We place delivery robots in hotels, own them, run them and pay for their repairs. Night staff are short, so we want a robot that takes small orders from the front desk to the guest's door alone.

1. It carries 10 kg in a closed, locked space at least 220 mm wide, 250 mm deep and 290 mm high. The guest takes the order standing, over an edge 550 to 700 mm above the floor.
2. It opens and shuts by itself and never pushes a hand with more than 15 N.
3. It turns on the spot within a 600 mm circle, stands no taller than 1,100 mm and weighs at most 55 kg empty.
4. It travels at 0.8 m/s or more on carpet and stone, climbs 10 degree ramps, also on freshly mopped stone, and crosses lift sills of 10 mm.
5. It runs 8 hours on a charge and docks itself. Our docks give 29.4 V, 5 A on two level bars 24 mm apart, their middle 124 mm above the floor.
6. It calls lifts by radio, telephones the room, and notices people, walls and stairs. If it touches someone, it gives way and stops.
7. It has an emergency stop to ISO 13850 and halts within 0.3 m on the level. Without power it stays put on a ramp, yet staff can release it and push it away.
8. Its top takes a guest leaning with 200 N. Its shell takes a 200 N push at 630 mm height when it stands against a wall. Spilt drinks stay out of the electrics.
9. Our technicians change the battery or a scratched white panel with hand tools, leaving the drive alone.
10. We need 2,000 a year. It is a middle-priced product: sound where guests touch it, plain inside.
11. The maker builds service robots and assembles by hand. It has no welding shop, and each mould must pay for itself at this volume.

# The design

**What the brief turns into**

The laden design mass is 60 kg: about 50 kg of robot and 10 kg of load. I size drive and brakes for 12 degrees, to keep a margin over the 10 asked. The slope then pulls with 60 × 9.81 × sin 12° = 122 N.

**Turning beside people in a lift**

1. *Round body, two driven wheels on its diameter.* A square body that turns within 600 mm could be only 424 mm wide, and its corners would sweep past people's legs. The round base has a radius of 250 mm, with its leading half drawn 9.5 mm forward. It sweeps a 519 mm circle.

2. *Weight low.* An 8 mm steel base plate carries wheels, castors and battery, and is thick enough to take the screws' threads. Six pillars and two guide posts hold a 4 mm steel deck for the electronics. Four slotted aluminium posts rise from it to the bin's shelf and the top plate.

**Grip on ramps and sills**

3. *Hub motors.* Climbing 12 degrees takes about (122 + 13 N rolling) × 0.085 m / 2 = 5.7 N m a wheel. A bought 170 mm hub servo gives 6 N m rated and 10 peak, without a reducer. Between tyre and battery there are only 88 mm, which the suspension needs, so a geared motor in line with the wheel has no room. At 607 degrees/s the robot does 0.90 m/s.

4. *Wheels that slide upright.* With castors fore and aft, the foot of a 12 degree ramp asks the wheels to drop 16 to 17 mm. They have 18 mm down and 18.5 mm up. A swinging arm 100 mm long, pivoted at axle height, would shift the tyre's load by 68 N × 85 / 100 = 58 N in a climb. A size 15 rail leaves that load alone. At full rise the tyre's 215 N acts 45 mm outside the spring, about 10 N m, and a climb's 68 N pulls 161 mm below the carriage's middle, 11 N m; the carriage is rated for 100.

5. *Tyre load as a compromise.* Each spring gives 4.5 N/mm × 19.5 mm = 88 N. With 44 N of wheel and carrier that makes 132 N a tyre. More would tip the laden robot onto its leading castors when it brakes downhill; less would slip. An 8 mm roll bar ties both wheels, so that the body also stands on their track. The four castors share the other 325 N and are rated at 80 kg each.

6. *Brakes that fall in without current.* Two of 6 N m give 12 N m against 122 N × 0.085 m = 10.4. A button lifts them from a reserve pack: 0.8 Ah at 0.4 A lasts nearly two hours. It works only while it is held, since with a latching one the robot could run away downhill. It therefore sits on the rear shell, 700 mm above the floor, where the pushing hand lies; in the lidar slot, 28 mm high and 294 mm above the floor, that hand could not hold it. Guests reach it too, so a relay keeps it dead until the stop button is pressed or the power is off.

**Opening without taking corridor**

7. *A door that turns about the body's axis.* A hinged door for a 220 mm opening swings at least 220 mm into the guest. A dropping shutter would run down to about 420 mm, through the edge of the bin's shelf at 511. The turning door stays inside the outline.

8. *Hung from above, guided below.* The 3 mm tinted polycarbonate door hangs on a steel arm and spindle in two 608 bearings. An acetal track guides its lower edge. About 1 N m of hanging moment over 24 mm of bearing spacing is 42 N a bearing. The gear motor's 0.7 N m through a 20:60 belt gives 2.1 N m, against about 0.5 needed. Held to 2 N m, the door pushes with 2 / 0.1975 = 10 N at its edge. Its 92 degrees take at least 1.3 s, and a sprung bolt locks it.

9. *A raised edge.* The opening starts at 632 mm and the bin's floor lies at about 525, so things cannot roll out. The price is an opening about 213 mm high: taller stiff things must be tilted in. A gutter under the door's slot leads spills through a hose to the floor.

**Touch, sight and stop**

10. *The lower base tier is the bumper.* It hangs on four rubber mounts and gives 12 mm from ahead. Two Hall sensors read its shift. The lidar and one camera look ahead, a second camera looks back; ultrasonic and drop sensors back them up.

11. *The stop button stands proud on the cap's leading face, about 940 mm high.* It cuts the drives and lets the brakes fall in, while the computer stays on.

**A skin that comes off in pieces**

12. *Upright side seams.* The body is flared and waisted, but round. Cut at its diameter, each half leaves its mould straight forward or back. Front shell (on the door's side, which trails), rear shell and two shoulders are separate, so one scratch costs one panel. Side strips cover the screws and snap off by hand.

**Making**

- Skin, bin, gutter and cap: ABS, injection-moulded with draft, mostly 2 to 3 mm thick. At 2,000 a year moulds replace trimming and glued-in bosses.
- Door, visor, sensor window and light ring: moulded polycarbonate, for light or infrared to pass.
- Plates and brackets: laser-cut steel or aluminium, bent where needed. Tapped holes and screws do the work of welds.
- Wheel carriers: milled aluminium. Spindle and pillars: turned free-cutting steel. Bearing housing: turned aluminium. Posts: sawn profile.
- Bought: hub motors, rails, castors, battery modules, computer, router with lift radio, sensors, touch panel, door motor, belt and bearings.

**Cables**

- Motor leads loop from the axle ends to clips, with slack for the wheels' travel, then pass the deck through grommets.
- One loom climbs the left side, where the door never passes.
- Couplers and plugs in the leads to the rear shell and cap let these come off.

**Assembly**

1. Fit castors, sensors, bumper mounts and charge contacts to the base plate.
2. Add roll bar, battery tray, rails, carriers and hub motors.
3. Fit pillars, springs and deck with posts; then bumper, upper tier and light ring.
4. Slide in the batteries; fit keeper, computer, other electronics and lidar.
5. Fit side brackets, then the shelf with bin, gutter, track and shield.
6. Fit the top plate with its door drive, then door and cap.
7. Close shoulders, front shell and rear shell; snap on the strips.

**Service**

With strips, front shell, computer and keeper off, each battery module slides back and lifts through a 142 × 100 mm hatch in the deck. The wheels stay on.

**Check against the brief**

1. *Load space:* met, 246 × 282 × 320 mm under the lamp and about 310 high under its lead; edge at 632 mm. Strength under 10 kg: to be tested.
2. *Door push:* 10 N at the upright edge by the motor's limit, but 2 / 0.136 = 14.7 N where the edge runs over the dome beside the cap's arch. That leaves no margin, so the motor's current limit must come down; to be tested with the door moving.
3. *Size:* met, 519 mm circle and 970 mm high. *Mass:* my budget is 47 kg, and the pieces add up to about 50 kg before cables. That is over budget but under 55 kg. A base plate 40 mm wider all round adds about 0.05 m² × 63 kg/m² = 3 kg, which with the cables leaves hardly any margin; to be weighed.
4. *Speed:* met, 0.90 m/s. *Ramps:* met on a dry slope, where 10 degrees ask a friction of 115 / 264 = 0.44. Not shown at the ramp's foot: there the wheels drop about 14 mm and the tyres keep 2 × (132 − 4.5 × 14) = 138 N, while the pull is about 13 + (225 + 138) × tan 10° = 77 N, which asks 0.56; springs with more preload must lower that. *Mopped stone:* missed when laden. At a friction of 0.4 the tyres hold 0.4 × 264 = 106 N, where 10 degrees ask 115; once on the slope, it climbs 9. The springs must bring the two tyres to well over 115 / 0.4 = 288 N, since they relax at the ramp's foot, and braking downhill be reworked with the wider stance. *Sills:* missed at creeping speed when laden, about 7 mm at a friction of 0.5. Crossing 10 mm at 0.3 m/s is to be tested. Stronger springs and larger castors would not cure the creeping: at that friction the driven tyres climb at most 85 × (1 − cos 26.6°) = 9 mm. The robot therefore takes sills with a run-up, and waits until the way is clear: at 0.3 m/s it carries 60 × 0.3² / 2 = 2.7 J, and lifting the leading castors' load takes 325 / 2 × 0.01 = 1.6 J.
5. *Running time:* 816 Wh usable / 94 W = 8.7 h, with the power estimated; to be tested. *Dock:* met in height and spacing; the contacts lie 15 to 20 mm inside the bumper's face, so docking by itself is to be tested. A robot left awake on the dock charges slowly.
6. *Sensing and calls:* to be tested. On a dry, level floor the bumper alone covers about 0.2 m/s forward: 1.5 mm to report and 0.2² × 60 / (2 × 141) = 8.5 mm to stop, out of 12, which leaves 10 ms for the reaction. On mopped stone, where the tyres hold 106 N, it takes 1.5 + 11.3 = 12.8 mm, a miss. At 0.1 in reverse it misses: the stop takes 3.6 mm, but the upper tier meets an upright leg after 3. Down 10 degrees only 141 − 102 = 39 N slow the robot, so 0.2 m/s takes 31 mm, a miss too. The bumper's trailing half must be drawn out and the speed limit lowered, most of all on ramps. The drop sensors cover 0.5 on a dry, level floor, so lidar and cameras slow the robot first. Without their all-clear, the motion board holds it to 0.2 m/s forward and 0.1 in reverse.
7. *Stopping:* 141 N on 60 kg gives 0.17 m from 0.9 m/s, and the 106 N that the tyres hold on mopped stone 0.23, plus the brakes' delay; to be tested. *Holding on a ramp:* met on dry floors; on mopped stone 10 degrees ask a friction of 0.39, which leaves no margin, so it could slide into someone; the stronger springs must give one. *Release:* met on the level while the reserve pack holds its charge: rolling asks about 13 N, and pushed at 700 mm the empty robot starts to tilt at 50 × 630 / 700 = 45. On a ramp the brakes fall in when the hand lets go, but pushing it up is missed: at 10 degrees the slope pulls with 50 × 9.81 × sin 10° = 85 N, so the push takes 13 + 85 = 98. At 700 mm the robot would bear that only with its centre of mass above (98 × 0.7 − 50 × 0.63) / 85 = 0.44 m, while most of its mass lies at or below the deck, at 0.22; so it starts to tilt. Stance and height of the push must be worked out together. *ISO 13850:* to be assessed.
8. *Leaning:* in the middle, to be tested. At the arch's edge, missed: an estimated 70 to 85 N closes the 3 mm gap to the door. A metal stiffener must make that edge more than 200 / 70 = 2.9 times as stiff. *Push against a wall:* to be tested. Standing free and empty, the robot starts to tilt at about 50 N at that height, and from the side at about 25. It could topple onto someone: castors and base must reach out farther, by up to (600 − 519) / 2 = 40 mm, with mass and wheel travel reworked. Even with the castors 200 instead of 160 mm from the axle, the tilt starts below 50 × 200 / 160 = 63 N, so the force that topples it must be tested. *Spills:* to be tested.
9. *Repairs:* met for the battery and the four upper white panels. The lower base tier comes off from below, with the robot raised; the upper one only after shells, light ring and cap.
10. *Price:* not costed.
11. *Maker's limits:* no welds; whether each mould pays is not costed.

**To do next**

1. Work out stance, springs, the bumper's trailing half, the height at which staff push it up a ramp, and the cap's stiffener, and draw them; the model below has none of these changes yet.
2. Release waits for them, for lower limits on the door motor's current and on the speed, and for tests of these limits, the run-up at sills and the wheel release.

design.py (build123d, millimetres) builds the pieces and their assembly, and ends with product, the parts list, where each made piece names the folder of its shop programs. Its other words: bodies: what moves as one, the first standing still; joins: how the copies of a body hold; joints: a tree, each at 0 in the pose drawn; flexible: thin and springy; stops: copies that meet at the end of a range; loops: pins that close a linkage; couples: gears, screws, belts and cables; rolls: how it runs on the floor; springs: their two ends; cables: drawn only; order: each copy with the way it comes from, and how far; show: about six seconds of the product at work; along: threaded on before the wire is fixed; in_place: wound, tied or threaded where it sits; carries: the load of its use; yearly: how many are made in a year; spec: the ratings, loads, sizes and flows of such a product; drives: what moves each axis; tools: tool points with their payload. Part 1 of 5:

FILE: design.py
"""Hotel delivery robot: a round differential base, a closed bin and a door that turns about the body's axis."""
import functools
import math

from build123d import *


# Skin. The door faces -y; the robot travels toward +y. Bearings count in degrees from +x.
WALL = 3
SEAM = 0.6
DRAFT = 1
SKIRT_R, SKIRT_Z, SKIRT_WALL = 229, 22, 3  # clears the foot of a 12 degree ramp
FOOT_R, FOOT_Z = 231.5, 42
BASE_R, BASE_SEAM_Z = 250, 165
BUMPER_GAP = 2.5  # between the tiers; it takes up the scatter of mounts, plates and mouldings
TIER_R = 247
NOSE = 9.5  # the bumper's leading half is drawn forward, so that its whole stroke lies ahead of upper tier and sonars
NOSE_LEDGE_R, NOSE_LEDGE_Y, NOSE_LEDGE_T, NOSE_REBATE = 244, 30, 2, 1.2  # the ledge shuts the nose from above
BELLY = (244, 92)  # radius, z
RING_R, RING_Z = 245, 226
BODY_R, BODY_Z = 241.5, 250
HEM_GAP, RING_PLAY, RING_PILOT_H, RING_LEAN = 0.8, 1, 5, 8.5  # above and inside the light ring; foam tape of 1.5 takes up the play
WAIST_R, WAIST_Z = 214, 470
SILL_Z = 632
SHIELD_R, SHIELD_Z = 204, 410
SHIELD_EDGE = [(45, SHIELD_Z), (100, 460), (138, 540), (153, SILL_Z - SEAM)]  # x, z; lies behind the bevel
WINDOW_HALF, WINDOW_Z = 66, (440, 468, 486)  # sensor window in the shield: chin, corners, brow
BADGE_D, BADGE_Z, BADGE_T = 118, 556, 0.5
HEAD_R, LIP_GAP, LIP_TOP_Z = 202, 0.5, 800
EDGE_AXIS_Y = 450  # the white skin's bevelled edge is swept about an upright axis behind the robot
BEVEL = [(680, 335), (671.5, 362), (654.5, 425), (635.5, 497), (623, 557), (614, SILL_Z), (610, 712), (607, 810)]
SHOULDER = [(575, 863), (420, 894)]
VISOR_DIP = [(368, 892), (335, 862), (308, 812), (280, 768), (247, 736), (225, 722)]
VISOR_EDGE = [(45, 718), (110, 762), (152, 840), (172, 868), (172, 920)]  # x, z
SLOPE = 10  # of the cap, down toward the door
CAP_Z, TOP_Z = 866, 937  # on the axis
CAP_ROWS = [(CAP_Z, HEAD_R, HEAD_R), (882, 201.6, 201.6), (926, 200, 193), (930, 198, 190.5), (936, 188, 181), (TOP_Z, 183, 176)]  # z, radius, reach to the rear
SKIN_DEPTH = WALL * math.cos(math.radians(SLOPE))
NOTCH_R, NOTCH_HALF, NOTCH_APEX, NOTCH_CORNER = 136, 52, 34, 14
NOTCH_ROWS = [(90, -2), (7, 0), (4, 1), (1.5, 3), (-1, 9), (-20, 12)]  # depth, flare of the arch's rolled edge
BEZEL, BEZEL_CORNER, BEZEL_Y, BEZEL_Z, BEZEL_TILT = (208, 134), 14, 88, 963, 6
SCREEN = (155, 88)  # 7 inch
GRILLE_AT, GRILLE, GRILLE_TURN, GRILLE_HOLE, GRILLE_PITCH = [(-140, 56), (140, 56)], (44, 96), 12, 2, 6  # oval fields that follow the rim
GRILLE_OPEN, GRILLE_BLIND = 16, 1.2  # within this radius the holes go through, the rest are so deep
MICROPHONE_AT, MICROPHONE_R, MICROPHONE_HOLE = (0, -70), 38, 1.6
BUTTON_HOLE, STOP_SEAT = 16.2, 3.4  # the stop button's nut seats so deep behind the cap's curved back
STRIP_W, STRIP_Z, STRIP_H = 40, (412, 778), 3.5
STRIP_WALL, STRIP_RIM = 1.8, 2.4
SLOT_Z, SLOT_H = 294, 28  # lidar slot
SLOT_BACK = [(260, 30), (170, 30), (162, 106), (45, 158)]  # x, y of its back wall, which leaves 229 degrees free
LIDAR_Y, LIDAR_NOTCH = 180, 30
SLOT_BUTTON_X = 207
RELEASE_Z, RELEASE_SEAT = 700, 3.6  # the wheel release sits where a pushing hand lies; its nut seats so deep behind the rear shell's curved face

MOUNT_R, MOUNT_BEARINGS, LUG_W = 212, (45, 135, 225, 315), 24
MAGNET_BEARINGS, MAGNET, MAGNET_SUNK, MAGNET_ASIDE = (212, 328), (10, 3), 1.2, [(5, 0), (0, -5)]  # each sensor stands aside of its magnet, one in x and one in y
TIER_FLANGE_R, TIER_SCREW_R, HOOP_R, HOOP_H = 213, 219, 229, 19
TIER_BEARINGS, TIER_SLOT = range(0, 360, 60), (6, 4.6)  # radial slots let the moulding shrink and grow on the steel deck
SONAR_BEARINGS, SONAR_R, SONAR_Z, SONAR_TILT, SONAR_D, SONAR_HOLE = (45, 90, 135), 246, 203, 1.6, 18, 18.5
SONAR_L, SONAR_NOTCH = 35, (198, 22)  # the deck lets each sonar and its lead pass: from this radius, so wide
CHARGE_Z, CHARGE_WINDOW = 124, (84, 52)
RAIL_W, RAIL_LAND, RAIL_TOP = 32, 0.7, 756
SHELL_SCREW_Y, SHELL_SCREW_Z, SPOT = 9, (490, 605, 660, 742), 0.7
TONGUE_ARC = (-45, -7)
REAR_THICKER = 0.3  # the rear shell's skin thickens from its seams to its middle, which leads the melt
GATE_PAD_W, GATE_PAD_R, GATE_PAD_Z = 24, (202.1, 203.8), (732.8, 736.4)  # the rear shell is fed behind its lip, in the gap to the visor
PEG_Z, PEG_D = (432, 766), 3
SNAP_Z, SNAP_WINDOW, SNAP_NOTCH = (474, 580, 722), (7, 9), (9.6, 10)  # the side strips' catches pass the seam and snap into the brackets' rails
SNAP_W, SNAP_T, SNAP_BARB, SNAP_PLAY, SNAP_LEAD = 8, 1.1, 0.5, 0.1, 2.2
SHIELD_BOSS = (75, -170, 495)
VISOR_BOSS = (62, 170, 868)
BOSS_D, PILOT_D = 7, 2.8  # for 3.5 thread-forming screws
CAP_POSTS = [(-84, 160, 80), (84, 160, 80), (-168, -48, 60), (-92, -55, 60)]  # x, y, length; the cap only rests on the last
RIB_T, RIB_H, ARCH_GAP, RIB_GAP = 1.8, 26, 3, 4.5  # the cap's ribs, and how far its arch and its ribs clear the door
CROSS_RIBS = [(4, 46, 210), (-24, -210, 210), (-55, -92, -46), (-55, 46, 210), (-85, 46, 210), (-115, -210, 210)]  # y, x from and to
LONG_RIBS = [(-92, -115, -24), (-46, -115, 30), (46, -115, 30), (75, -115, 30), (95, -115, 30), (115, -115, 200)]  # x, y from and to
RIB_END_Y, RIB_OVER_BELT = 22, 919
LEDGE_X, LEDGE_L, LEDGE_T, LEDGE_GAP = 197.5, 15, 2.5, 0.5  # under the cap's rim
PANEL, PANEL_PAD, CLAMP_X, CLAMP_REACH, CLAMP_TAB = (170, 104, 26), (16, 90, 2), 60, 62, 24  # the pad is squeezed from 3
PANEL_SEAL, PANEL_SEAL_FREE, MEMBRANE_T, MICROPHONE = 1, 1.5, 0.2, (86, 3)
PANEL_BACK = WALL + PANEL_SEAL + PANEL[2]

# Door and bin
DOOR_R, DOOR_Z, DOOR_HALF, DOOR_DRAFT, DOOR_TRAVEL = 197.5, 545, 51, 0.55, 92
DOOR_KNEE_Z, DOOR_KNEE, DOOR_CROWN_R, DOOR_TOP = 877, 24, 130, 900
DOOR_FLANGE_R, DOOR_SCREW_R, DOOR_SCREW_BEARINGS = 102, 113, (250, 270, 290)
BIN_W, BIN_L, BIN_H = 246, 282, 323.5  # clear 245 x 280 x 320
BIN_R, BIN_WALL, BIN_CORNER, BIN_FOOT, BIN_MOUTH_Y, BIN_RIM_GAP = 187, 2.5, 8, 8, -137, 1.5
BIN_SPRUE, BIN_BOSS = 4, (6, 2.2)  # the middle foot, and the others with their pilots
BIN_FEET = [(x, y) for x in (-95, 95) for y in (-100, 100)]
TRACK_WALL, TRACK_PLAY, TRACK_H, TRACK_ARC, TRACK_FEET = 2.2, 0.5, 12, 98, (-43, 16, 43)
TRACK_R, TRACK_BEARINGS = DOOR_R - WALL / 2, (-93.2, 5.2)
GUTTER_R, GUTTER_H, GUTTER_WALL = 200, 7, 2.2
GUTTER_RUNS = [(166, 217, 323), (186, 323, 415)]  # inner radius, bearings from and to: under the doorway, and under the open door
DRAIN_AT, DRAIN_SPIGOT, HOSE, HOSE_Z, HOSE_CLIP = (131, -126), (9, 22), (15, 12), (60, 509), (0.8, 8, 496)  # bore, length; outside, bore; ends; band, width, z
HEADER_INSET, HEADER_R, HEADER_HALF = 5.6, 127, 54  # the header lies so far inside the door's outer face
HEADER_SCREW_R, HEADER_BEARINGS, HEADER_PILOT = 178, (228, 270, 312), 21
JAMB, JAMB_Z = [(0, 22), (-1.5, 22), (-1.5, 2.4), (-23.7, 28), (-34, 20.7), (-33, 19.5), (-24, 26), (-1.5, 0), (0, 0)], (620, 842)
WIPER_H, WIPER, SILL_WIPER = 10, (4.25, 86), (3, 78)  # pile as the door squeezes it, and arc; with the door open the two piles meet

# Chassis
STOUT, SHEET, THIN, BEND_R = 4, 3, 2, 4
PLATE_Z, PLATE_T, PLATE_R, PLATE_Y = 95, 8, 233, -3.5  # off centre, for the bumper's longer stroke at the leading face
PLATE_TOP = PLATE_Z + PLATE_T
DECK_TOP, DECK_R = RING_Z - WALL, 232
DECK_Z = DECK_TOP - STOUT
SHELF_Z, SHELF_R = 511, 200
SHELF_TOP = SHELF_Z + SHEET
ROOF_Z, ROOF_R = SHELF_TOP + BIN_FOOT + BIN_WALL + BIN_H, 189
ROOF_TOP = ROOF_Z + SHEET
CLEAR = {3: 3.4, 3.5: 3.9, 4: 4.5, 5: 5.5, 6: 6.6}  # ISO 273 medium

# Catalogue units: castor, profile rail, hammer nut, loudspeaker, push button, stop button and gear motor
CASTOR_D = 65  # wheel diameter
CASTOR_W = 42  # width over both wheels
CASTOR_WW = 14  # width of one wheel
CASTOR_H = PLATE_Z  # height from the floor to the face that seats on the product
CASTOR_OFF = 13  # axle's distance from the swivel axis
CASTOR_SEAT = 3  # thickness of the plate
CASTOR_RACE = 10  # height of the ball race under the plate
CASTOR_PLATE = 70  # side of the square plate
CASTOR_HX = 56  # spacing of the plate's holes, both ways
CASTOR_HOLE = 5.5  # screw holes in the plate
CASTOR_PIN = 10  # diameter of the swivel pin
GUIDE_L = 110  # rail length
GUIDE_WR = 15  # rail width
GUIDE_HR = 15  # rail height
GUIDE_WAIST = 11  # rail width between the ball tracks
GUIDE_PITCH = 60  # rail holes' pitch
GUIDE_HEAD = 7.5  # counterbore diameter
GUIDE_SINK = 5.3  # counterbore depth
GUIDE_H = 28  # height from the rail's underside to the carriage's top
GUIDE_GAP = 4.3  # carriage's height above the rail's underside
GUIDE_W = 34  # carriage width
GUIDE_LC = 61.4  # carriage length over its end caps
GUIDE_LB = 39.4  # length of its steel block
GUIDE_HOLES = 26  # pitch of the carriage's M4 holes, both ways
GUIDE_DEEP = 5  # their depth
HAMMER_THREAD = 5  # thread diameter
HAMMER_L = 10  # length of the hammer head, across the groove
HAMMER_W = 5.8  # width of the head, which passes the opening
HAMMER_B = 3.1  # thickness under the lips
HAMMER_BEVEL = 1  # bevel at the head's lower ends
HAMMER_RIB = 1.3  # height of the neck that stands in the opening
SPEAKER_D = 40  # outside diameter
SPEAKER_H = 5.5  # depth over all
SPEAKER_RIM = 2.6  # width of the gasket on the rim
SPEAKER_RIM_H = 0.7  # gasket thickness
SPEAKER_TRAY = 3  # basket depth, rim to floor
SPEAKER_FLOOR = 32.6  # diameter of the basket's floor
SPEAKER_CUP = 17  # magnet cup diameter
SPEAKER_VENT = 3.5  # vents in the floor
PUSH_BARREL = 16  # barrel thread, major diameter
PUSH_HEAD = 18  # head diameter
PUSH_HEAD_H = 2  # head height
PUSH_BUTTON = 12  # button diameter
PUSH_RAISE = 0.3  # how far the button stands above the head
PUSH_TRAVEL = 2.5  # button travel
PUSH_THREAD_L = 15  # threaded length behind the panel's front
PUSH_DEPTH = 26  # depth behind the panel's front, without the tabs
PUSH_TABS = [[-4.0, 0], [0, 0], [4.0, 0]]  # tabs' places, x and y
PUSH_TAB_L = 7  # tab length
PUSH_NUT = 18  # nut across flats
PUSH_PANEL = 2  # panel thickness for which the nut is drawn
PUSH_RING = []  # diameter of the light ring, on lit sizes
STOP_D = 16  # threaded body in the hole
STOP_THREAD_L = 9.5  # its length
STOP_COLLAR = 20  # collar diameter
STOP_COLLAR_H = 5  # collar height
STOP_HEAD = 30  # mushroom head diameter
STOP_HEAD_H = 14  # head height
STOP_STEM = 13.1  # diameter of the head's stem
STOP_PANEL = 2  # panel thickness for which the ring is drawn
STOP_RISE = 27  # head's top above the panel
STOP_TRAVEL = 4  # travel to the latch
STOP_NUT = 20  # fixing ring diameter
STOP_NUT_H = 4  # fixing ring height
STOP_DEEP = 28  # depth behind the panel's front, without solder tabs
STOP_BLOCK = (8.8, 17.8)  # one of the two contact blocks
STOP_TAB = (2.8, 0.5, 6)  # solder tab
GEAR_D = 37  # gearbox diameter
GEAR_GEARS = 26.5  # gearbox length
GEAR_CAN = 34.5  # motor diameter
GEAR_CAN_L = 30.8  # motor length behind the gearbox
GEAR_OFF = 7  # shaft from the gearbox's middle
GEAR_SHAFT = 6  # shaft diameter
GEAR_FLAT = 5.5  # shaft over its flat
GEAR_SHAFT_L = 21  # shaft's end from the front
GEAR_FLAT_L = 12  # length of the flat
GEAR_BOSS = 12  # boss round the shaft, diameter
GEAR_BOSS_H = 6  # boss height
GEAR_RING = 31  # circle of the six M3 threads, diameter
GEAR_ENCODER = 13  # length of the encoder, 0 without
CASTOR_AT = [(x, y) for x in (-62, 62) for y in (-157, 160)]  # as far out as they swivel, 2.5 clear of the skirt at the end of its stroke
WHEEL_D, WHEEL_W, WHEEL_X, RIM_D = 170, 45, 180, 136
TREAD_GROOVE, TREAD_PITCH = 2, 9  # three grooves drain a damp floor
AXLE_Z, AXLE_D, AXLE_FLATS, AXLE_END = WHEEL_D / 2, 17, 14, 62
AXLE_SLOT, LEAD_IN = AXLE_D + 0.1, 0.5
HUB_BEARING, HUB_BEARING_Z = (35, 10), 19  # 6003
BRAKE_D, BRAKE_Z, BRAKE_LIFT, BRAKE_DISC_T = 72, (-8, 10), 0.2, 3  # inside the ring of the windings; drawn lifted
WHEEL_WELL = [(153, -92, 92), (98, -39, 92), (86, -14, 14)]  # for tyre, carrier and lead: x of the inner edge, y from and to

# Suspension: each wheel slides upright on a rail, so that driving and braking leave its load as it is
CARRIER_X, CARRIER_T, CARRIER_H, CARRIER_FOOT_H, CLAMP_GAP = 135, 30, 100, 40, 0.5
CARRIER_HEAD, CARRIER_FOOT = (-66, -20), (-36, 46)  # y from and to
CAP_BAR, CAP_SCREW_Y = (50, 15), 17  # axle cap
PAD, PAD_Y, DROOP = (25, 15), -53, 18  # rubber buffers; the foot and the crest of a 12 degree ramp each ask 16 of travel
RISE = DECK_Z - PAD[1] - AXLE_Z - CLAMP_GAP - CARRIER_H
CARRIER_STEP = PLATE_TOP + PAD[1] + DROOP - AXLE_Z
GUIDE_X, GUIDE_Y, GUIDE_Z = CARRIER_X - CARRIER_T / 2 - GUIDE_H, -48, (PLATE_TOP + DECK_Z) / 2
GUIDE_BAR, GUIDE_SEAT, GUIDE_TAP = (20, 40), (GUIDE_WR + 0.1, 1), 10  # guide post: its bar, the rail's groove, depth of the M4 threads
DOWEL, DOWEL_PITCH, DOWEL_SUNK, DOWEL_TIGHT, DOWEL_PLAY = (5, 16), 27, 9, 0.02, 0.05
ROLL_BAR_D, ROLL_BAR_BEND, ROLL_BAR_X, ROLL_BAR_END = 8, 12, 105, 132.1  # 24 N/mm between the wheels, or 54 N m a degree of heel
ROLL_BAR_Y, ROLL_BAR_Z, ROLL_BAR_LEG = 104, 112, 70
BUSH_Y, BUSH_D, BUSH_L, BUSH_FLANGE = ROLL_BAR_Y - ROLL_BAR_LEG, 10, 10, (15, 1)
BUSH_BORE_L, BUSH_BORE_POINT = 11.5, 3  # the floors of the two bores keep the bar endwise
FORK, FORK_X, FORK_MOUTH, FORK_SLOT, FORK_SCREW_Y = (15, 40, 23), 76, 9, 8.3, (12, 25)  # mouth and screws count from the bar
# 4.5 N/mm: a tilt unloads the springs faster than it shifts the weight, laden too. 88 N, or 132 N at the tyre: laden it climbs 12 degrees at a friction of 0.51,
# and more would tip it onto its leading castors when it brakes there.
SPRING_D, SPRING_WIRE, SPRING_COILS, SPRING_FREE = 32, 3, 7.5, 107
SEAT_D, SEAT_T, SEAT_H = 36, 3, 18
WASHER, LARGE_WASHER = {3: (7, 3.2, 0.5), 4: (9, 4.3, 0.8), 5: (10, 5.3, 1)}, (12, 4.3, 1)  # ISO 7089 and ISO 7093
SPRING_Z = AXLE_Z + CLAMP_GAP + CARRIER_FOOT_H + SEAT_T
SPRING_L = DECK_Z - SEAT_T - SPRING_Z

# Pillars, battery, bumper, charge contacts and cable ways
PILLAR_D, PILLAR_L, TAP_DEPTH, DRILL_DEPTH = 16, DECK_Z - PLATE_TOP, 15, 19
PILLAR_AT = [*((x, y) for x in (-160, 160) for y in (-128, 128)), (0, 125), (0, -203)]
BATTERY, BATTERY_Y, BATTERY_Z = (138, 96, 104), -4, PLATE_TOP + THIN  # two modules in a row, whose weight lies over the axle
BATTERY_TOP = BATTERY_Z + BATTERY[2]
BATTERY_GLAND, BATTERY_GLAND_AT, BATTERY_HANDLE = (12, 14, 8), (-22, -28), (25, 70, 2)  # from a module's middle
BATTERY_PAD, BATTERY_PAD_PITCH = (20, 140, DECK_Z - BATTERY_TOP), 100  # under the deck, squeezed from 12
TRAY, TRAY_LIPS, TRAY_LIP_H, TRAY_PITCH, TRAY_PLAY = (176, 184), (100, 136), 30, (160, 164), 0.4
KEEPER, KEEPER_PAD, KEEPER_SCREW = (56, 28, 60), (50, 40, 2), (18, -120)  # width, foot and height; its pad is squeezed from 3
KEEPER_Y = BATTERY_Y - BATTERY[1] - KEEPER_PAD[2]
HATCH, HATCH_Y = (142, 100), -131  # the computer covers it; each module slides back to it and lifts out under the shield
MOUNT_D, MOUNT_H, MOUNT_END = 15, 30, 7
MOUNT_DROP = PLATE_Z - MOUNT_H - FOOT_Z - WALL
BUMPER_TRAVEL = (-12, 5)  # pushed from ahead and from behind; 8 from the side. It reports at 1.5, and a stop from 0.2 m/s takes 8.5 more
BUMPER_SENSOR_L, BUMPER_SENSOR_Z = 60, 112
DROP_AT = [(-56, 218), (56, 218), (-180, 112), (180, 112), (26, -216)]  # ahead of each leading castor and each tyre, and behind
CHARGE_Y, CHARGE_W, CHARGE_FOOT = 223, 76, (24, 206)  # the contacts stay inside the bumper over its whole stroke
CHARGE_OPENING, LUG, LUG_TUBE = (48, 34), (18, 8, 1.6), (4.2, 2.6, 7)
INSULATOR, CONTACT, CONTACT_PITCH, STUD_PITCH, INSULATOR_PITCH = (76, 44, 15), (56, 15, 3), 24, 36, 60
GROMMET, WIDE_GROMMET = (20, 15), (30, 24)  # hole and bore; each bore passes the plugs of its leads
MOTOR_WAY, FRONT_WAY, REAR_WAY, LOOM_WAY = (94, 55), (176, -76), (108, 98), (-146.8, 52)  # cable ways
CLIP_W, CLIP_T, CLIP_LEG, CLIP_GRIP = 10, 1.2, 8, 2.6  # P-clips
MOTOR_LEAD_D, MOTOR_CLIP_Y, MOTOR_CLIP_H, LOOM_D, LOOM_CLIP_Z = 6, 130, 30, 14, 420
BATTERY_WAY = (-108, -160)
COUPLER, SHELL_COUPLER, CAP_COUPLER = (12, 36, 10), (20, 402), (-100, 130)  # plugs in the leads of rear shell (y, z) and cap (x, y)

# Upper frame
POST, POST_X, POST_Y, POST_L, POST_CORE = 20, 145, 90, ROOF_Z - DECK_TOP, 5  # profile 20, slot 6
POST_SLOT = [(10, 3.1), (8.4, 3.1), (8.4, 5.2), (6.3, 5.2), (4.2, 3.1)]  # half a slot
BRACKET_Z, BRACKET_WEB, BRACKET_STEP, EAR_W, EAR_X, BRACKET_SCREW_Z = 370, 435, 453, 30, 178, (390, 480)
BRACKET_PIN, BRACKET_PIN_Z, BRACKET_PIN_HOLE = (4, 20), 412, 4.1  # a dowel in each post sets the brackets' height
SHELF_SCREW, EAR_WING = (171, 60), 14  # a wing on each ear brings the screw inside the door's track
TAB_W, CAMERA_TAB_W, CAMERA, CAMERA_PITCH = 18, 60, (90, 25, 25), 45
USB_PLUG, USB_SLOT = (12.4, 6.5, 18), (19, 10)  # the largest USB-C overmould; the slot passes a USB-A plug too
LOW_CAMERA_Z, HIGH_TAB_Y, HIGH_TAB_L, HIGH_TAB_ANGLE, HIGH_CAMERA_AT = 463, 151, 38, 55, 25

# Door drive
BEARING_BORE, BEARING_D, BEARING_W = 8, 22, 7  # 608
HOUSING_D, HOUSING_H, HOUSING_FLANGE, HOUSING_PILOT, HOUSING_PCD = 30, 35, (52, 7), (24, 2), 40
HOUSING_FLOOR, HOUSING_HOLE = 4, 18
SPACER_D, SPACER_BORE, SPACER_L = 11.8, 8.2, HOUSING_H - HOUSING_FLOOR - 2 * BEARING_W
SPINDLE_Z, JOURNAL_L = ROOF_TOP + HOUSING_H, HOUSING_H - HOUSING_FLOOR - 0.3  # short, so that the screw clamps the inner rings
COLLAR_D, COLLAR_H, FLANGE_D, FLANGE_PCD, FLAT = 12, 3, 32, 23, 0.5
DOOR_ARM_Z, DOOR_ARM_R, DOOR_ARM_HALF, DOOR_HUB_R = DOOR_TOP - WALL - SHEET, 123, 28, 20
PULLEY_Z, PULLEY_L, PULLEY_HUB, BELT_MID = DOOR_TOP, 16, 7, 11.5
FLANGE_TOP, STUB_Z = DOOR_ARM_Z - SPINDLE_Z, PULLEY_Z - SPINDLE_Z
JOURNAL_D, BEARING_SEAT = BEARING_BORE - 0.02, BEARING_D + 0.03  # f7 and F7: both slide together
BELT_PITCH, BELT_W, BELT_CENTRES, MOTOR_TEETH, DOOR_TEETH = 2, 6, 159.5, 20, 60  # GT2, 400 long
BRIDGE_H, SETTING = 40, 4  # SETTING is the motor's travel in its slots
BRIDGE_Z = ROOF_TOP + BRIDGE_H
BRIDGE = [(-182, -26), (-95, -26), (-64, -84), (-38, -92), (14, -28), (92, 38), (74, 74), (-50, 74), (-95, 26), (-182, 26)]
BRIDGE_FEET = [(-115, 0), (-62, -30), (-40, 55), (30, 62)]
BUFFER_D, BUFFER_R = 15, 45
END_SENSOR_R, END_SENSOR_L, END_SENSOR_LEAD = 78, 25, 2  # the arm's edge passes over its middle so many degrees before the stop
LATCH_AT, LATCH_PITCH, LATCH_D, LATCH_HOLE, LATCH_STROKE = (0, -70), 36, 6, 8.5, 8
LAMP, LAMP_Y, LAMP_WAY, DOOR_MOTOR_WAY = (120, 10, 3), -105, (-80, -85), (-143, -42)

# Electronics: sizes, places on the deck, and the pitch of the screws
COMPUTER, COMPUTER_AT, COMPUTER_PITCH = (150, 110, 50), (0, HATCH_Y), (164, 80)
SOCKETS, SOCKETS_AT, SOCKETS_PITCH = (28, 44, 18), (-119, -108), (0, 54)  # for both battery modules
RESERVE, RESERVE_AT, RESERVE_PITCH = (60, 52, 32), (88, 143), (72, 0)
DRIVER, DRIVER_AT, DRIVER_PITCH = (126, 97, 31), (0, 65), (140, 70)
ROUTER, ROUTER_AT, ROUTER_PITCH = (58, 84, 26), (170, 0), (36, 98)
CONTACTOR, CONTACTOR_AT, CONTACTOR_PITCH = (40, 40, 36), (-162, 6), (0, 54)
FUSE, FUSE_AT, FUSE_PITCH = (40, 22, 22), (-170, -52), (0, 36)
FAN, FAN_AT, FAN_PITCH, FAN_BORE = (60, 15), (-86, 147), 50, 57
LIDAR, LIDAR_PITCH, LIDAR_HOOD, LIDAR_RISE = (60, 60, 42), 44, (54, 48, 44), 5  # scans at z = 294
LIDAR_FEET = [(-39, 195), (39, 195), (0, 141)]
BOARD_T, BOARD_RISE, BOARD_INSET = 1.6, 8, 5
BOARDS = {  # size, place, and where each lead plugs in
    "Power board": ((120, 84), (-61, -30, DECK_TOP + BOARD_RISE), {
        "battery": (-47, -16), "drives": (-47, 16), "charge": (-21, 34), "fan": (-9, 35), "coil": (2, 35), "left brake": (13, 35), "right brake": (23, 35),
        "lidar": (33, 35), "router": (43, 35), "release": (54, 22), "link": (44, 0), "computer": (12, -34), "loom": (26, -34), "stop": (41, -35), "reserve": (-12, -37)}),
    "Motion board": ((120, 84), (61, -30, DECK_TOP + BOARD_RISE), {
        "link": (-44, 0), "driver": (-43, 35), "drop 3": (-30, 35), "drop 1": (-18, 35), "sonar 3": (-6, 35), "sonar 2": (6, 35), "sonar 1": (18, 35),
        "drop 2": (30, 35), "drop 4": (42, 35), "ring": (53, 12), "bumper 1": (53, -12), "bumper 2": (53, -24), "drop 5": (40, -35), "computer": (0, -35), "loom": (-30, -35)}),
    "Door board": ((104, 60), (0, 108, ROOF_TOP + BOARD_RISE), {
        "supply": (-44, 8), "bus": (-44, -8), "motor": (-30, -23), "shut": (-15, -23), "lamp": (-4, -23), "latch": (12, -23), "open": (34, -23),
        "panel": (44, 8)}),
}
PLUG_H, DROP_H, LED_Z = 6, 30, (7, 17)
LED, LED_COUNT = (1.2, 3.5, 3.5), 207  # 7 apart and 10 behind the diffuser, so that the band is even
STUD_L, SET_SCREW_L, CONTACT_STUD_L = 6, 5, 30
NUT_M4 = (4, 7, 3.2)  # ISO 4032: thread, flats, height
XT60 = 3.6  # half the pitch of its poles

UP = (Align.CENTER, Align.CENTER, Align.MIN)
DOWN = (Align.CENTER, Align.CENTER, Align.MAX)
SIDES = (-1, 1)
FLIP = Rot(180, 0, 0)


def tan(degrees):
    return math.tan(math.radians(degrees))


def polar(radius, bearing):
    return radius * math.cos(math.radians(bearing)), radius * math.sin(math.radians(bearing))


def both_sides(half):
    """A closed outline from its right half."""
    return [*half, *((-x, y) for x, y in reversed(half))]


def facing(point, way):
    """A place whose z axis points that way."""
    way = Vector(way)
    return Plane(point, x_dir=Vector(0, 0, 1).cross(way) if way.X or way.Y else (1, 0, 0), z_dir=way).location


def sloped(z, y=0, tilt=SLOPE):
    """A plane that falls toward the door."""
    return Plane((0, y, z), x_dir=(1, 0, 0), z_dir=(0, -tan(tilt), 1))


def on_top(x, y, depth=0):
    """A place on the cap's top face, or so deep below it."""
    return Pos(x, 0, 0) * sloped(TOP_Z + y * tan(SLOPE), y).location * Pos(0, 0, -depth)


def waist_r(z):
    return WAIST_R - (z - WAIST_Z) * tan(DRAFT)


def bin_flare(z):
    """How far the bin's outside stands beyond its clear floor."""
    return BIN_WALL + (z - ROOF_Z + BIN_H) * tan(DOOR_DRAFT)


def on_seam(side, y, z, depth=0):
    """A place on the side seam, looking outward, so deep under the skin."""
    return facing((side * waist_r(z), y, z), (side, 0, tan(DRAFT))) * Pos(0, 0, -depth)


BEZEL_PLANE = sloped(BEZEL_Z, BEZEL_Y, BEZEL_TILT)
CLAMP_KNEES = [BEZEL_PLANE.from_local_coords((0, s * CLAMP_REACH, -PANEL_BACK - PANEL_PAD[2])) for s in SIDES]
CLAMP_SCREWS = [(x * CLAMP_X, knee.Y + s * (CLAMP_TAB - 8), knee.Z) for x in SIDES for s, knee in zip(SIDES, CLAMP_KNEES)]


def corners(across, along, about=(0, 0)):
    """The two or four points of a hole pattern."""
    return sorted({(about[0] + x * across / 2, about[1] + y * along / 2) for x in SIDES for y in SIDES})


def above(z, points):
    return [Pos(x, y, z) for x, y in points]


def below(z, points):
    return [Pos(x, y, z) * FLIP for x, y in points]


def within(places, spots):
    return [place * spot for place in places for spot in spots]


def board_holes(name):
    return corners(*(size - 2 * BOARD_INSET for size in BOARDS[name][0]))


# ---- Where the copies stand ----

CASTOR_AXLE = Pos(CASTOR_OFF, 0, CASTOR_D / 2 - PLATE_Z) * Rot(90, 0, 0)
CASTORS = within(above(PLATE_Z, CASTOR_AT), [Rot(0, 0, -90)])
WHEELS = [facing((side * WHEEL_X, 0, AXLE_Z), (side, 0, 0)) for side in SIDES]
HUB_BEARINGS = within(WHEELS, [Pos(0, 0, side * HUB_BEARING_Z - HUB_BEARING[1] / 2) for side in SIDES])
CARRIERS = above(AXLE_Z, corners(2 * CARRIER_X, 0))
GUIDE_POST_AT = corners(2 * (GUIDE_X + GUIDE_SEAT[1]) - GUIDE_BAR[0], 0, (0, GUIDE_Y))
GUIDE_POSTS = [place * Rot(0, 0, turn) for place, turn in zip(above(PLATE_TOP, GUIDE_POST_AT), (180, 0))]
DOWELS = within(GUIDE_POSTS, below(DOWEL_SUNK, corners(0, DOWEL_PITCH)))
GUIDES = [facing((side * GUIDE_X, GUIDE_Y, GUIDE_Z), (side, 0, 0)) * Rot(0, 0, 90) for side in SIDES]
CARRIAGE_WASHERS = within(GUIDES, above(GUIDE_H + CARRIER_T, corners(GUIDE_HOLES, GUIDE_HOLES)))
BUSHES = [facing((side * (CARRIER_X - CARRIER_T / 2), BUSH_Y, ROLL_BAR_Z), (-side, 0, 0)) for side in SIDES]
FORKS = above(PLATE_TOP, corners(2 * FORK_X, 0, (0, ROLL_BAR_Y)))
PAD_AT = corners(2 * CARRIER_X, 0, (0, PAD_Y))
PADS = above(PLATE_TOP, PAD_AT) + below(DECK_Z, PAD_AT)  # droop, rise
SPRING_AT = corners(2 * CARRIER_X, 0)
SEATS = above(SPRING_Z - SEAT_T, SPRING_AT) + below(DECK_Z, SPRING_AT)
BATTERY_PLACE = Pos(0, BATTERY_Y, BATTERY_Z)
MODULES = above(BATTERY_Z, corners(0, BATTERY[1], (0, BATTERY_Y)))
MOUNT_AT = [polar(MOUNT_R, bearing) for bearing in MOUNT_BEARINGS]
MOUNT_STANDOFFS, MOUNTS = below(PLATE_Z, MOUNT_AT), below(PLATE_Z - MOUNT_DROP, MOUNT_AT)
MAGNET_AT = [polar(MOUNT_R, bearing) for bearing in MAGNET_BEARINGS]
MAGNETS = above(FOOT_Z + WALL - MAGNET_SUNK, MAGNET_AT)
BUMPER_SENSOR_AT = [(x + dx, y + dy) for (x, y), (dx, dy) in zip(MAGNET_AT, MAGNET_ASIDE)]
BUMPER_SENSORS = above(BUMPER_SENSOR_Z, BUMPER_SENSOR_AT)
DROP_SENSORS = above(PLATE_TOP, DROP_AT)
SONARS = [facing((*polar(SONAR_R, bearing), SONAR_Z), (*polar(1, bearing), tan(SONAR_TILT))) for bearing in SONAR_BEARINGS]
SONAR_NUTS = within(SONARS, [Pos(0, 0, -3.25) * FLIP])
CHARGE_FACE = facing((0, CHARGE_Y, CHARGE_Z), (0, 1, 0))
CONTACTS = within([CHARGE_FACE], above(INSULATOR[2], corners(0, CONTACT_PITCH)))
CONTACT_STUDS = within(CONTACTS, below(CONTACT[2], corners(STUD_PITCH, 0)))
TERMINAL_NUTS = within(CONTACTS, below(-INSULATOR[2], [(-STUD_PITCH / 2, 0)]))
LUGS = within(TERMINAL_NUTS, [Pos(0, 0, NUT_M4[2])])  # each is clamped between two nuts, with no plastic in the joint
CONTACT_NUTS = within(LUGS, [Pos(0, 0, LUG[2]) * Rot(0, 0, 30), Pos(STUD_PITCH, 0, -NUT_M4[2])])
DECK_GROMMETS = above(DECK_Z, [*((side * x, y) for x, y in (MOTOR_WAY, REAR_WAY) for side in SIDES), FRONT_WAY, BATTERY_WAY])
LOOM_GROMMETS = [Pos(*LOOM_WAY, z) for z in (SHELF_Z, ROOF_Z)]
GROMMETS = above(ROOF_Z, [LAMP_WAY, DOOR_MOTOR_WAY])
CLIP_STANDOFFS = [Pos(side * (MOTOR_WAY[0] + MOTOR_LEAD_D / 2 + CLIP_LEG), MOTOR_CLIP_Y, PLATE_TOP) * Rot(0, 0, turn) for side, turn in zip(SIDES, (180, 0))]
CLIPS = [*within(CLIP_STANDOFFS, [Pos(0, 0, MOTOR_CLIP_H)]),
         facing((-POST_X - POST / 2, LOOM_WAY[1] - LOOM_D / 2 - CLIP_LEG, LOOM_CLIP_Z), (1, 0, 0)) * Rot(0, 0, 180)]
CLIP_WASHERS = within(CLIPS, [Pos(0, 0, CLIP_GRIP)])
COUPLERS = [*(facing((side * (POST_X + POST / 2 + STOUT), *SHELL_COUPLER), (side, 0, 0)) * Rot(0, 0, -90 * side) for side in SIDES),
            Pos(*CAP_COUPLER, ROOF_TOP) * Rot(0, 0, -90)]  # power button, wheel release, stop button
POST_AT = corners(2 * POST_X, 2 * POST_Y)
SLOT_NUTS = [facing((x + math.copysign(POST_SLOT[1][0], x), y, z), (x, 0, 0)) * Rot(0, 0, 90) for x, y in POST_AT for z in BRACKET_SCREW_Z]
BRACKET_WASHERS = within(SLOT_NUTS, [Pos(0, 0, POST / 2 - POST_SLOT[1][0] + STOUT)])
BRACKET_PINS = [facing((x - math.copysign(POST_SLOT[-1][0], x), y, BRACKET_PIN_Z), (x, 0, 0)) for x, y in POST_AT]
TRACKS = [Rot(0, 0, bearing) for bearing in TRACK_BEARINGS]
JAMB_PLACE = Pos(-BIN_W / 2 - bin_flare(JAMB_Z[0]), BIN_MOUTH_Y, JAMB_Z[0]) * Rot(0, -DOOR_DRAFT, 0)
CAMERAS = [facing((0, SHIELD_BOSS[1], LOW_CAMERA_Z), (0, -1, 0)),
           facing((0, HIGH_TAB_Y, ROOF_Z + SHEET / 2), (0, *polar(1, HIGH_TAB_ANGLE - 90))) * Pos(0, HIGH_CAMERA_AT, SHEET / 2)]
BEARINGS = [Pos(0, 0, z) for z in (ROOF_TOP + HOUSING_FLOOR, SPINDLE_Z - BEARING_W)]
DOOR_MOTOR = Pos(-BELT_CENTRES, 0, BRIDGE_Z) * Rot(0, 0, 90)
GEAR_HOLES = [(x, y - GEAR_OFF) for x, y in (polar(GEAR_RING / 2, bearing) for bearing in range(30, 360, 60))]
PULLEYS = [Pos(-BELT_CENTRES, 0, PULLEY_Z) * Rot(0, 0, 180), Pos(0, 0, PULLEY_Z)]
SET_SCREWS = [place * facing((bore / 2 - FLAT + SET_SCREW_L, 0, PULLEY_HUB / 2), (1, 0, 0)) for place, bore in zip(PULLEYS, (GEAR_SHAFT, BEARING_BORE))]
BRIDGE_TOP = BRIDGE_Z + THIN
BRIDGE_STANDOFFS = above(ROOF_TOP, BRIDGE_FEET)
ARM_EDGES = [(270 - DOOR_ARM_HALF, -1), (270 + DOOR_ARM_HALF + DOOR_TRAVEL, 1)]  # shut and open: the edge's bearing, and the side that the stop is on
BUFFERS = [Rot(0, 0, bearing) * Pos(BUFFER_R, side * BUFFER_D / 2, BRIDGE_TOP) for bearing, side in ARM_EDGES]
END_SENSORS = above(BRIDGE_TOP, [polar(END_SENSOR_R, bearing - side * END_SENSOR_LEAD) for bearing, side in ARM_EDGES])
UNDER_BRIDGE = below(-THIN, [(0, 0)])
LATCH_HOLES = corners(LATCH_PITCH, 0, LATCH_AT)
BOARD_STANDOFFS = [Pos(place) * spot for name, (_, place, _) in BOARDS.items() for spot in above(-BOARD_RISE, board_holes(name))]
LIDAR_STANDOFFS = above(DECK_TOP, LIDAR_FEET)
CAP_FEET = [Pos(x, y, ROOF_TOP + length) * FLIP for x, y, length in CAP_POSTS]
SPEAKERS = [on_top(x, y, SKIN_DEPTH + MEMBRANE_T) for x, y in GRILLE_AT]
MICROPHONES = on_top(*MICROPHONE_AT, SKIN_DEPTH) * FLIP
BUTTONS = [facing((0, waist_r(RELEASE_Z), RELEASE_Z), (0, 1, tan(DRAFT))),  # wheel release
           facing((-SLOT_BUTTON_X, SLOT_BACK[0][1], SLOT_Z), (0, 1, 0))]  # power
BUTTON_NUTS = [place * Pos(0, 0, PUSH_PANEL - seat) for place, seat in zip(BUTTONS, (RELEASE_SEAT, WALL))]
CAP_BACK = [Vector(0, rear, z + rear * tan(SLOPE)) for z, _, rear in CAP_ROWS[1:3]]
STOP_BUTTON = facing((CAP_BACK[0] + CAP_BACK[1]) / 2, (CAP_BACK[1] - CAP_BACK[0]).rotate(Axis.X, -90))  # proud on the cap's leading face, as ISO 13850 asks
UNITS = {"Computer": Pos(*COMPUTER_AT, DECK_TOP), "Wheel driver": Pos(*DRIVER_AT, DECK_TOP), "Router": Pos(*ROUTER_AT, DECK_TOP),
         "Contactor": Pos(*CONTACTOR_AT, DECK_TOP), "Fuse holder": Pos(*FUSE_AT, DECK_TOP),
         "Battery sockets": Pos(*SOCKETS_AT, DECK_TOP), "Reserve pack": Pos(*RESERVE_AT, DECK_TOP),
         "Lidar": Pos(0, LIDAR_Y, DECK_TOP + LIDAR_RISE + SHEET), "Touch panel": BEZEL_PLANE.location}
PLUGS = {  # in each unit's own frame
    "Computer": {name: facing((side * COMPUTER[0] / 2, y, 22), (side, 0, 0)) for name, side, y in (
        ("supply", -1, 5), ("high camera", -1, -12), ("low camera", -1, -28), ("motion", 1, 5), ("network", 1, -15))},
    "Wheel driver": {name: Pos(x, y, DRIVER[2]) for name, x, y in (("plus", -52, -40), ("minus", -38, -40), ("left", -45, -15), ("right", 45, -15), ("bus", 10, -38))},
    "Router": {name: Pos(x, y, ROUTER[2]) for name, x, y in (("supply", -18, 22), ("lidar", -2, 30), ("panel", -2, 8), ("computer", -18, -12))},
    "Contactor": {name: Pos(x, y, CONTACTOR[2]) for name, x, y in (("in", 0, -13), ("out", 10, 13), ("coil", -12, 6))},
    "Fuse holder": {name: Pos(x, 0, FUSE[2]) for name, x in (("in", -12), ("out", 12))},
    "Battery sockets": {name: Pos(x, y, SOCKETS[2]) for name, x, y in (("module 1", 7, -14), ("module 2", -7, -14), ("wake", -7, 0), ("plus", -7, 14), ("minus", 7, 14))},
    "Reserve pack": {"out": Pos(-18, -18, RESERVE[2])},
    "Lidar": {name: facing((x, -LIDAR[1] / 2, 30), (0, -1, 0)) for name, x in (("supply", -15), ("network", 15))},
    "Touch panel": {name: facing((side * PANEL[0] / 2, y, -24), (side, 0, 0)) for name, side, y in (
        ("left speaker", -1, -12), ("network", -1, 15), ("microphones", 1, -36), ("right speaker", 1, -12), ("supply", 1, 32))},
}
SCREWS = {  # the standard, and the place under each head; those of the chassis and the door drive are locked by a nylon patch (DIN 267-28)
    "Castor screw": ("ISO7380 M5x10", within(CASTORS, below(-CASTOR_SEAT, corners(CASTOR_HX, CASTOR_HX)))),
    "Guide foot screw": ("ISO4762 M6x16", below(PLATE_Z, GUIDE_POST_AT)),
    "Guide head screw": ("ISO7380 M6x16", above(DECK_TOP, GUIDE_POST_AT)),
    "Rail screw": ("ISO4762 M4x16", within(GUIDES, above(GUIDE_HR - GUIDE_SINK, corners(GUIDE_PITCH, 0)))),
    "Carriage screw": ("ISO4762 M4x35", within(CARRIAGE_WASHERS, [Pos(0, 0, WASHER[4][2])])),
    "Fork screw": ("ISO7380 M4x30", within(FORKS, above(FORK[2], [(0, y) for y in FORK_SCREW_Y]))),
    "Axle screw": ("ISO4762 M6x25", within(CARRIERS, below(-CLAMP_GAP - CAP_BAR[1], corners(0, 2 * CAP_SCREW_Y)))),
    "Lower seat screw": ("ISO4762 M4x10", above(SPRING_Z + LARGE_WASHER[2], SPRING_AT)),
    "Upper seat screw": ("ISO4762 M4x8", below(DECK_Z - SEAT_T - LARGE_WASHER[2], SPRING_AT)),
    "Tray screw": ("ISO4762 M5x8", above(BATTERY_Z, corners(*TRAY_PITCH, (0, BATTERY_Y)))),
    "Keeper screw": ("ISO4762 M5x8", above(PLATE_TOP + THIN, corners(2 * KEEPER_SCREW[0], 0, (0, KEEPER_SCREW[1])))),
    "Clip screw": ("ISO7380 M4x8", within(CLIP_WASHERS, [Pos(0, 0, WASHER[4][2])])),
    "Charge bracket screw": ("ISO4762 M5x10", below(PLATE_Z - STOUT, corners(2 * CHARGE_FOOT[0], 0, (0, CHARGE_FOOT[1])))),

    "Insulator screw": ("ISO7380 M4x20", within([CHARGE_FACE], above(INSULATOR[2], corners(INSULATOR_PITCH, 0)))),
    "Pillar foot screw": ("ISO4762 M6x16", below(PLATE_Z, PILLAR_AT)),
    "Pillar head screw": ("ISO4762 M6x16", above(DECK_TOP, PILLAR_AT)),
    "Post foot screw": ("ISO4762 M6x16", below(DECK_Z, POST_AT)),
    "Post head screw": ("ISO4762 M6x16", above(ROOF_TOP, POST_AT)),
    "Skirt screw": ("ISO7380 M4x12", below(FOOT_Z - SKIRT_WALL, MOUNT_AT)),
    "Tier screw": ("ISO7380 M4x8", above(RING_Z, [polar(TIER_SCREW_R, bearing) for bearing in TIER_BEARINGS])),
    "Computer screw": ("ISO7380 M4x6", within([UNITS["Computer"]], above(THIN, corners(*COMPUTER_PITCH)))),
    "Unit screw": ("ISO7380 M4x6", above(DECK_TOP + THIN, [hole for pitch, place in (
        (DRIVER_PITCH, DRIVER_AT), (ROUTER_PITCH, ROUTER_AT), (CONTACTOR_PITCH, CONTACTOR_AT), (FUSE_PITCH, FUSE_AT),
        (SOCKETS_PITCH, SOCKETS_AT), (RESERVE_PITCH, RESERVE_AT)) for hole in corners(*pitch, place)])),
    "Fan screw": ("ISO7380 M4x20", above(DECK_TOP + FAN[1], corners(FAN_PITCH, FAN_PITCH, FAN_AT))),
    "Board screw": ("ISO7380 M3x6", within(BOARD_STANDOFFS, [Pos(0, 0, BOARD_RISE + BOARD_T)])),
    "Board foot screw": ("ISO7380 M3x6", within(BOARD_STANDOFFS[8:], below(-SHEET, [(0, 0)]))),
    "Lidar screw": ("ISO7380 M3x8", below(DECK_TOP + LIDAR_RISE, corners(LIDAR_PITCH, LIDAR_PITCH, (0, LIDAR_Y)))),
    "Lidar plate screw": ("ISO7380 M3x6", above(DECK_TOP + LIDAR_RISE + SHEET, LIDAR_FEET)),
    "Bracket screw": ("ISO7380 M5x10", within(BRACKET_WASHERS, [Pos(0, 0, WASHER[5][2])])),
    "Shelf screw": ("ISO7380 M4x8", above(SHELF_TOP, corners(2 * SHELF_SCREW[0], 2 * SHELF_SCREW[1]))),
    "Bin screw": ("TAPPING 2.9x9.5", below(SHELF_Z, BIN_FEET)),
    "Track screw": ("TAPPING 3.5x19", within(TRACKS, below(SHELF_Z, [polar(TRACK_R, bearing) for bearing in TRACK_FEET]))),
    "Camera screw": ("ISO7380 M3x8", within(CAMERAS, below(-SHEET, corners(CAMERA_PITCH, 0)))),
    "Shield screw": ("TAPPING 3.5x13", [facing((side * SHIELD_BOSS[0], SHIELD_BOSS[1] + SHEET, SHIELD_BOSS[2]), (0, 1, 0)) for side in SIDES]),
    "Visor screw": ("TAPPING 3.5x13", [facing((side * VISOR_BOSS[0], VISOR_BOSS[1] - SHEET, VISOR_BOSS[2]), (0, -1, 0)) for side in SIDES]),
    "Header screw": ("TAPPING 3.5x13", below(ROOF_Z, [polar(HEADER_SCREW_R, bearing) for bearing in HEADER_BEARINGS])),
    "Housing screw": ("ISO7380 M4x10", below(ROOF_Z, [polar(HOUSING_PCD / 2, bearing) for bearing in (0, 120, 240)])),
    "Spindle screw": ("ISO7380 M4x8", below(ROOF_TOP + HOUSING_FLOOR - LARGE_WASHER[2], [(0, 0)])),
    "Motor screw": ("ISO7380 M3x5", within([DOOR_MOTOR], above(THIN + WASHER[3][2], GEAR_HOLES[::2]))),
    "Bridge screw": ("ISO7380 M4x8", above(BRIDGE_TOP, BRIDGE_FEET)),
    "Bridge foot screw": ("ISO7380 M4x8", below(ROOF_Z, BRIDGE_FEET)),
    "Latch screw": ("ISO7380 M3x10", below(ROOF_Z, LATCH_HOLES)),
    "Arm screw": ("ISO7380 M4x8", above(DOOR_ARM_Z + SHEET, [polar(FLANGE_PCD / 2, bearing) for bearing in (60, 180, 300)])),
    "Door screw": ("ISO7380 M3x6", above(DOOR_TOP, [polar(DOOR_SCREW_R, bearing) for bearing in DOOR_SCREW_BEARINGS])),
    "Clamp screw": ("TAPPING 3.5x9.5", [Pos(x, y, z - THIN) * FLIP for x, y, z in CLAMP_SCREWS]),
    "Cap screw": ("ISO7380 M4x8", below(ROOF_Z, [post[:2] for post in CAP_POSTS])),
    "Shell screw": ("ISO7380 M4x8", [on_seam(side, half * SHELL_SCREW_Y, z, SPOT) for half in SIDES for z in SHELL_SCREW_Z for side in SIDES]),
}


def at(name):
    return SCREWS[name][1]


def screws(name):
    return [place * make_screw(SCREWS[name][0]) for place in at(name)]


# ---- Forms that the skin is cut from; inset moves a form's faces inward ----

@functools.cache
def body_form(inset=0, start=90, below=0):
    """The flared and waisted body, its sweep begun at the bearing start."""
    with BuildPart() as form:
        with BuildSketch(Plane.XZ.rotated((0, 0, start))):
            with BuildLine():
                top, waist, hem = (waist_r(TOP_Z) - inset, TOP_Z), (WAIST_R - inset, WAIST_Z), (BODY_R - inset, BODY_Z)
                TangentArc(waist, hem, tangent=(tan(DRAFT), -1))
                Polyline(waist, top, (0, TOP_Z), (0, BODY_Z - below), *[(hem[0], BODY_Z - below)] * bool(below), hem)
            make_face()
        revolve()
    return form.part


@functools.cache
def edge_form(inset=0):
    """All that lies under the white skin's edge: shield bevel, shoulders and visor dip."""
    with BuildLine():
        bevel = Spline(*BEVEL)
        along = (Vector(SHOULDER[1]) - Vector(SHOULDER[0])).normalized()
        corner = Spline(BEVEL[-1], SHOULDER[0], tangents=(bevel % 1, along), tangent_scalars=(1.2, 1.2))
        shoulder = Line(*SHOULDER)
        dip = Spline(SHOULDER[1], *VISOR_DIP, tangents=(along, (-2, -1)))
    with BuildPart() as form:
        with BuildSketch(Plane((0, EDGE_AXIS_Y, 0), x_dir=(-1, -1, 0), z_dir=(-1, 1, 0))):
            with BuildLine():
                inside = lambda run, t: run @ t + (run % t).rotate(Axis.Z, 90) * inset
                for run, count in ((bevel, 14), (corner, 4), (dip, 12)):
                    for k in range(count):
                        ThreePointArc(*[inside(run, (k + t) / count) for t in (0, 0.5, 1)])
                Line(inside(shoulder, 0), inside(shoulder, 1))
                first, last = inside(bevel, 0), inside(dip, 1)
                Polyline(last, (150, last.Y), (150, 150), (740, 150), first)
            make_face()
        revolve(axis=Axis((0, EDGE_AXIS_Y, 0), (0, 0, 1)), revolution_arc=90)
    return form.part


@functools.cache
def lip_form(grow=0, start=90):
    """The room of the black core, on which the white skin's lip closes."""
    low, high = SHIELD_R + LIP_GAP + grow, HEAD_R + LIP_GAP + grow
    with BuildPart() as form:
        with BuildSketch(Plane.XZ.rotated((0, 0, start))):
            Polygon((0, 340), (low, 340), (low, SILL_Z + 10), (high, LIP_TOP_Z), (high, 1000), (0, 1000), align=None)
        revolve()
    return form.part


def rail_lands():
    """Flats inside both side seams, where the shells bear on the brackets."""
    lean = RAIL_W / 2 * tan(0.6)
    with BuildPart() as lands:
        for side in SIDES:
            with BuildSketch(on_seam(side, 0, RAIL_TOP + 3, WALL + RAIL_LAND) * Rot(90, 0, 0)):
                Polygon((0, lean), *both_sides([(RAIL_W, -lean), (RAIL_W, 2 * WALL)]), align=None)
            extrude(amount=RAIL_TOP - WAIST_Z + 8)
    return lands.part


def seam_notches(grow=0):
    """The ways for the side strips' pegs and catches through both seams."""
    across, high = (size / 2 + grow for size in SNAP_NOTCH)
    with BuildPart() as notches:
        with Locations(*[on_seam(side, 0, z) for side in SIDES for z in PEG_Z]):
            Box(PEG_D + 0.3 + 2 * grow, PEG_D + 0.3 + 2 * grow, 4 * WALL)
        with BuildSketch(*[on_seam(side, 0, z) for side in SIDES for z in SNAP_Z]):
            peak = high + across * tan(3)
            Polygon((0, -peak), (across, -high), (across, high), (0, peak), (-across, high), (-across, -high), align=None)
        extrude(amount=2 * WALL, both=True)
    return notches.part


def seam_holes():
    """Spot-faced screw holes and notches under the side strips."""
    with BuildPart() as holes:
        with Locations(*[on_seam(side, s * SHELL_SCREW_Y, z, SPOT) for side in SIDES for s in SIDES for z in SHELL_SCREW_Z]):
            Cylinder(CLEAR[4] / 2, 2 * WALL, align=DOWN)
            Cylinder(4.3, WALL, align=UP)
        add(seam_notches())
    return holes.part


@functools.cache
def front_skin():
    """The white skin in front of the side seams, before the sill seam parts it."""
    with BuildPart() as room:
        add(body_form(WALL, below=5))
        add(edge_form(WALL), mode=Mode.INTERSECT)
        add(rail_lands(), mode=Mode.SUBTRACT)
    with BuildPart() as skin:
        add(body_form())
        split(bisect_by=Plane.XZ.offset(SEAM / 2))
        add(edge_form(), mode=Mode.INTERSECT)
        add(lip_form(), mode=Mode.SUBTRACT)
        add(room.part, mode=Mode.SUBTRACT)
        add(seam_holes(), mode=Mode.SUBTRACT)
    return skin.part


def slot_form(grow=0):
    """The lidar slot, drafted toward the rear."""
    near, far = SLOT_H / 2 + grow, SLOT_H / 2 + grow + 300 * tan(0.7)
    with BuildPart() as form:
        with BuildSketch(Plane.XY.offset(SLOT_Z)) as plan:
            Polygon(*both_sides([(SLOT_BACK[0][0], 290), *SLOT_BACK])[::-1], align=None)
            fillet(plan.vertices().filter_by_position(Axis.X, -200, 200), 12)
            if grow:
                offset(amount=grow, kind=Kind.INTERSECTION)
        extrude(amount=SLOT_H, both=True)
        with BuildSketch(Plane.YZ):
            Polygon((0, SLOT_Z - near), (300, SLOT_Z - far), (300, SLOT_Z + far), (0, SLOT_Z + near), align=None)
        extrude(amount=300, both=True, mode=Mode.INTERSECT)
    return form.part


def lidar_notch(grow=0):
    """The way for the lidar's hood through the slot's floor, back and ceiling."""
    with BuildPart() as notch:
        with BuildSketch(Plane.XY.offset(SLOT_Z)):
            with BuildLine():
                x, y = polar(LIDAR_NOTCH + grow, 3)
                ThreePointArc((x, LIDAR_Y + y), (0, LIDAR_Y + LIDAR_NOTCH + grow), (-x, LIDAR_Y + y))
                Polyline(*both_sides([(x, LIDAR_Y + y), (x + 30 * tan(3), LIDAR_Y + y - 30)]))
            make_face()
        extrude(amount=SLOT_H / 2 + 3 * WALL, both=True)
    return notch.part


def boss(length, outside=BOSS_D, hole=PILOT_D, depth=11):
    """A drafted screw boss: its seat at the origin, its root toward +z."""
    with BuildPart() as post:
        Cone(outside / 2, outside / 2 + length * tan(0.6), length, align=UP)
        Cone(hole / 2, hole / 2 - depth * tan(0.55), depth, align=UP, mode=Mode.SUBTRACT)
        Cone(hole / 2 + 0.3, hole / 2 - 0.1, 0.4, align=UP, mode=Mode.SUBTRACT)
    return post.part


def nosed(half_section):
    """The section swept round the bumper: two half turns, with the nose's length between them."""
    with BuildPart() as form:
        with BuildSketch(Plane.XZ):
            add(half_section)
        revolve(revolution_arc=-180)
        extrude(form.faces().filter_by(Plane.XZ), amount=NOSE, dir=(0, 1, 0))
        with BuildSketch(Plane.XZ.offset(-NOSE)):
            add(half_section)
        revolve(axis=Axis((0, NOSE, 0), (0, 0, 1)), revolution_arc=180)
    return form.part


def nosed_plan(radius):
    """The bumper's outline from above, at that radius."""
    with BuildSketch() as plan:
        with Locations((0, NOSE / 2)):
            SlotCenterToCenter(NOSE, 2 * radius, rotation=90)
    return plan.sketch


def ledge_plan(grow=0):
    with BuildSketch() as plan:
        add(nosed_plan(BASE_R - WALL + NOSE_REBATE + grow))
        Circle(NOSE_LEDGE_R, mode=Mode.SUBTRACT)
        split(bisect_by=Plane.XZ.offset(grow - NOSE_LEDGE_Y), keep=Keep.BOTTOM)
    return plan.sketch


def lower_tier_form(inset=0, past=0):
    top = BASE_SEAM_Z - BUMPER_GAP
    with BuildLine():
        belly = Spline((FOOT_R, FOOT_Z), BELLY, (BASE_R, top), tangents=((tan(19), 1), (tan(1.5), 1)))
    with BuildSketch() as half:
        with BuildLine():
            for k in range(8):
                ThreePointArc(*[belly @ ((k + t) / 8) - (inset, 0) for t in (0, 0.5, 1)])
            Polyline((BASE_R - inset, top), (0, top + past), (0, FOOT_Z - past), (FOOT_R - inset, FOOT_Z))
        make_face()
    return nosed(half.sketch)


def charge_window():
    with BuildPart() as window:
        for ahead in (-16, 50):
            flare = ahead * tan(2)
            with BuildSketch(facing((0, BASE_R + NOSE + ahead, CHARGE_Z), (0, 1, 0))):
                RectangleRounded(CHARGE_WINDOW[0] + 2 * flare, CHARGE_WINDOW[1] + 2 * flare, 8 + flare)
        loft(ruled=True)
    return window.part
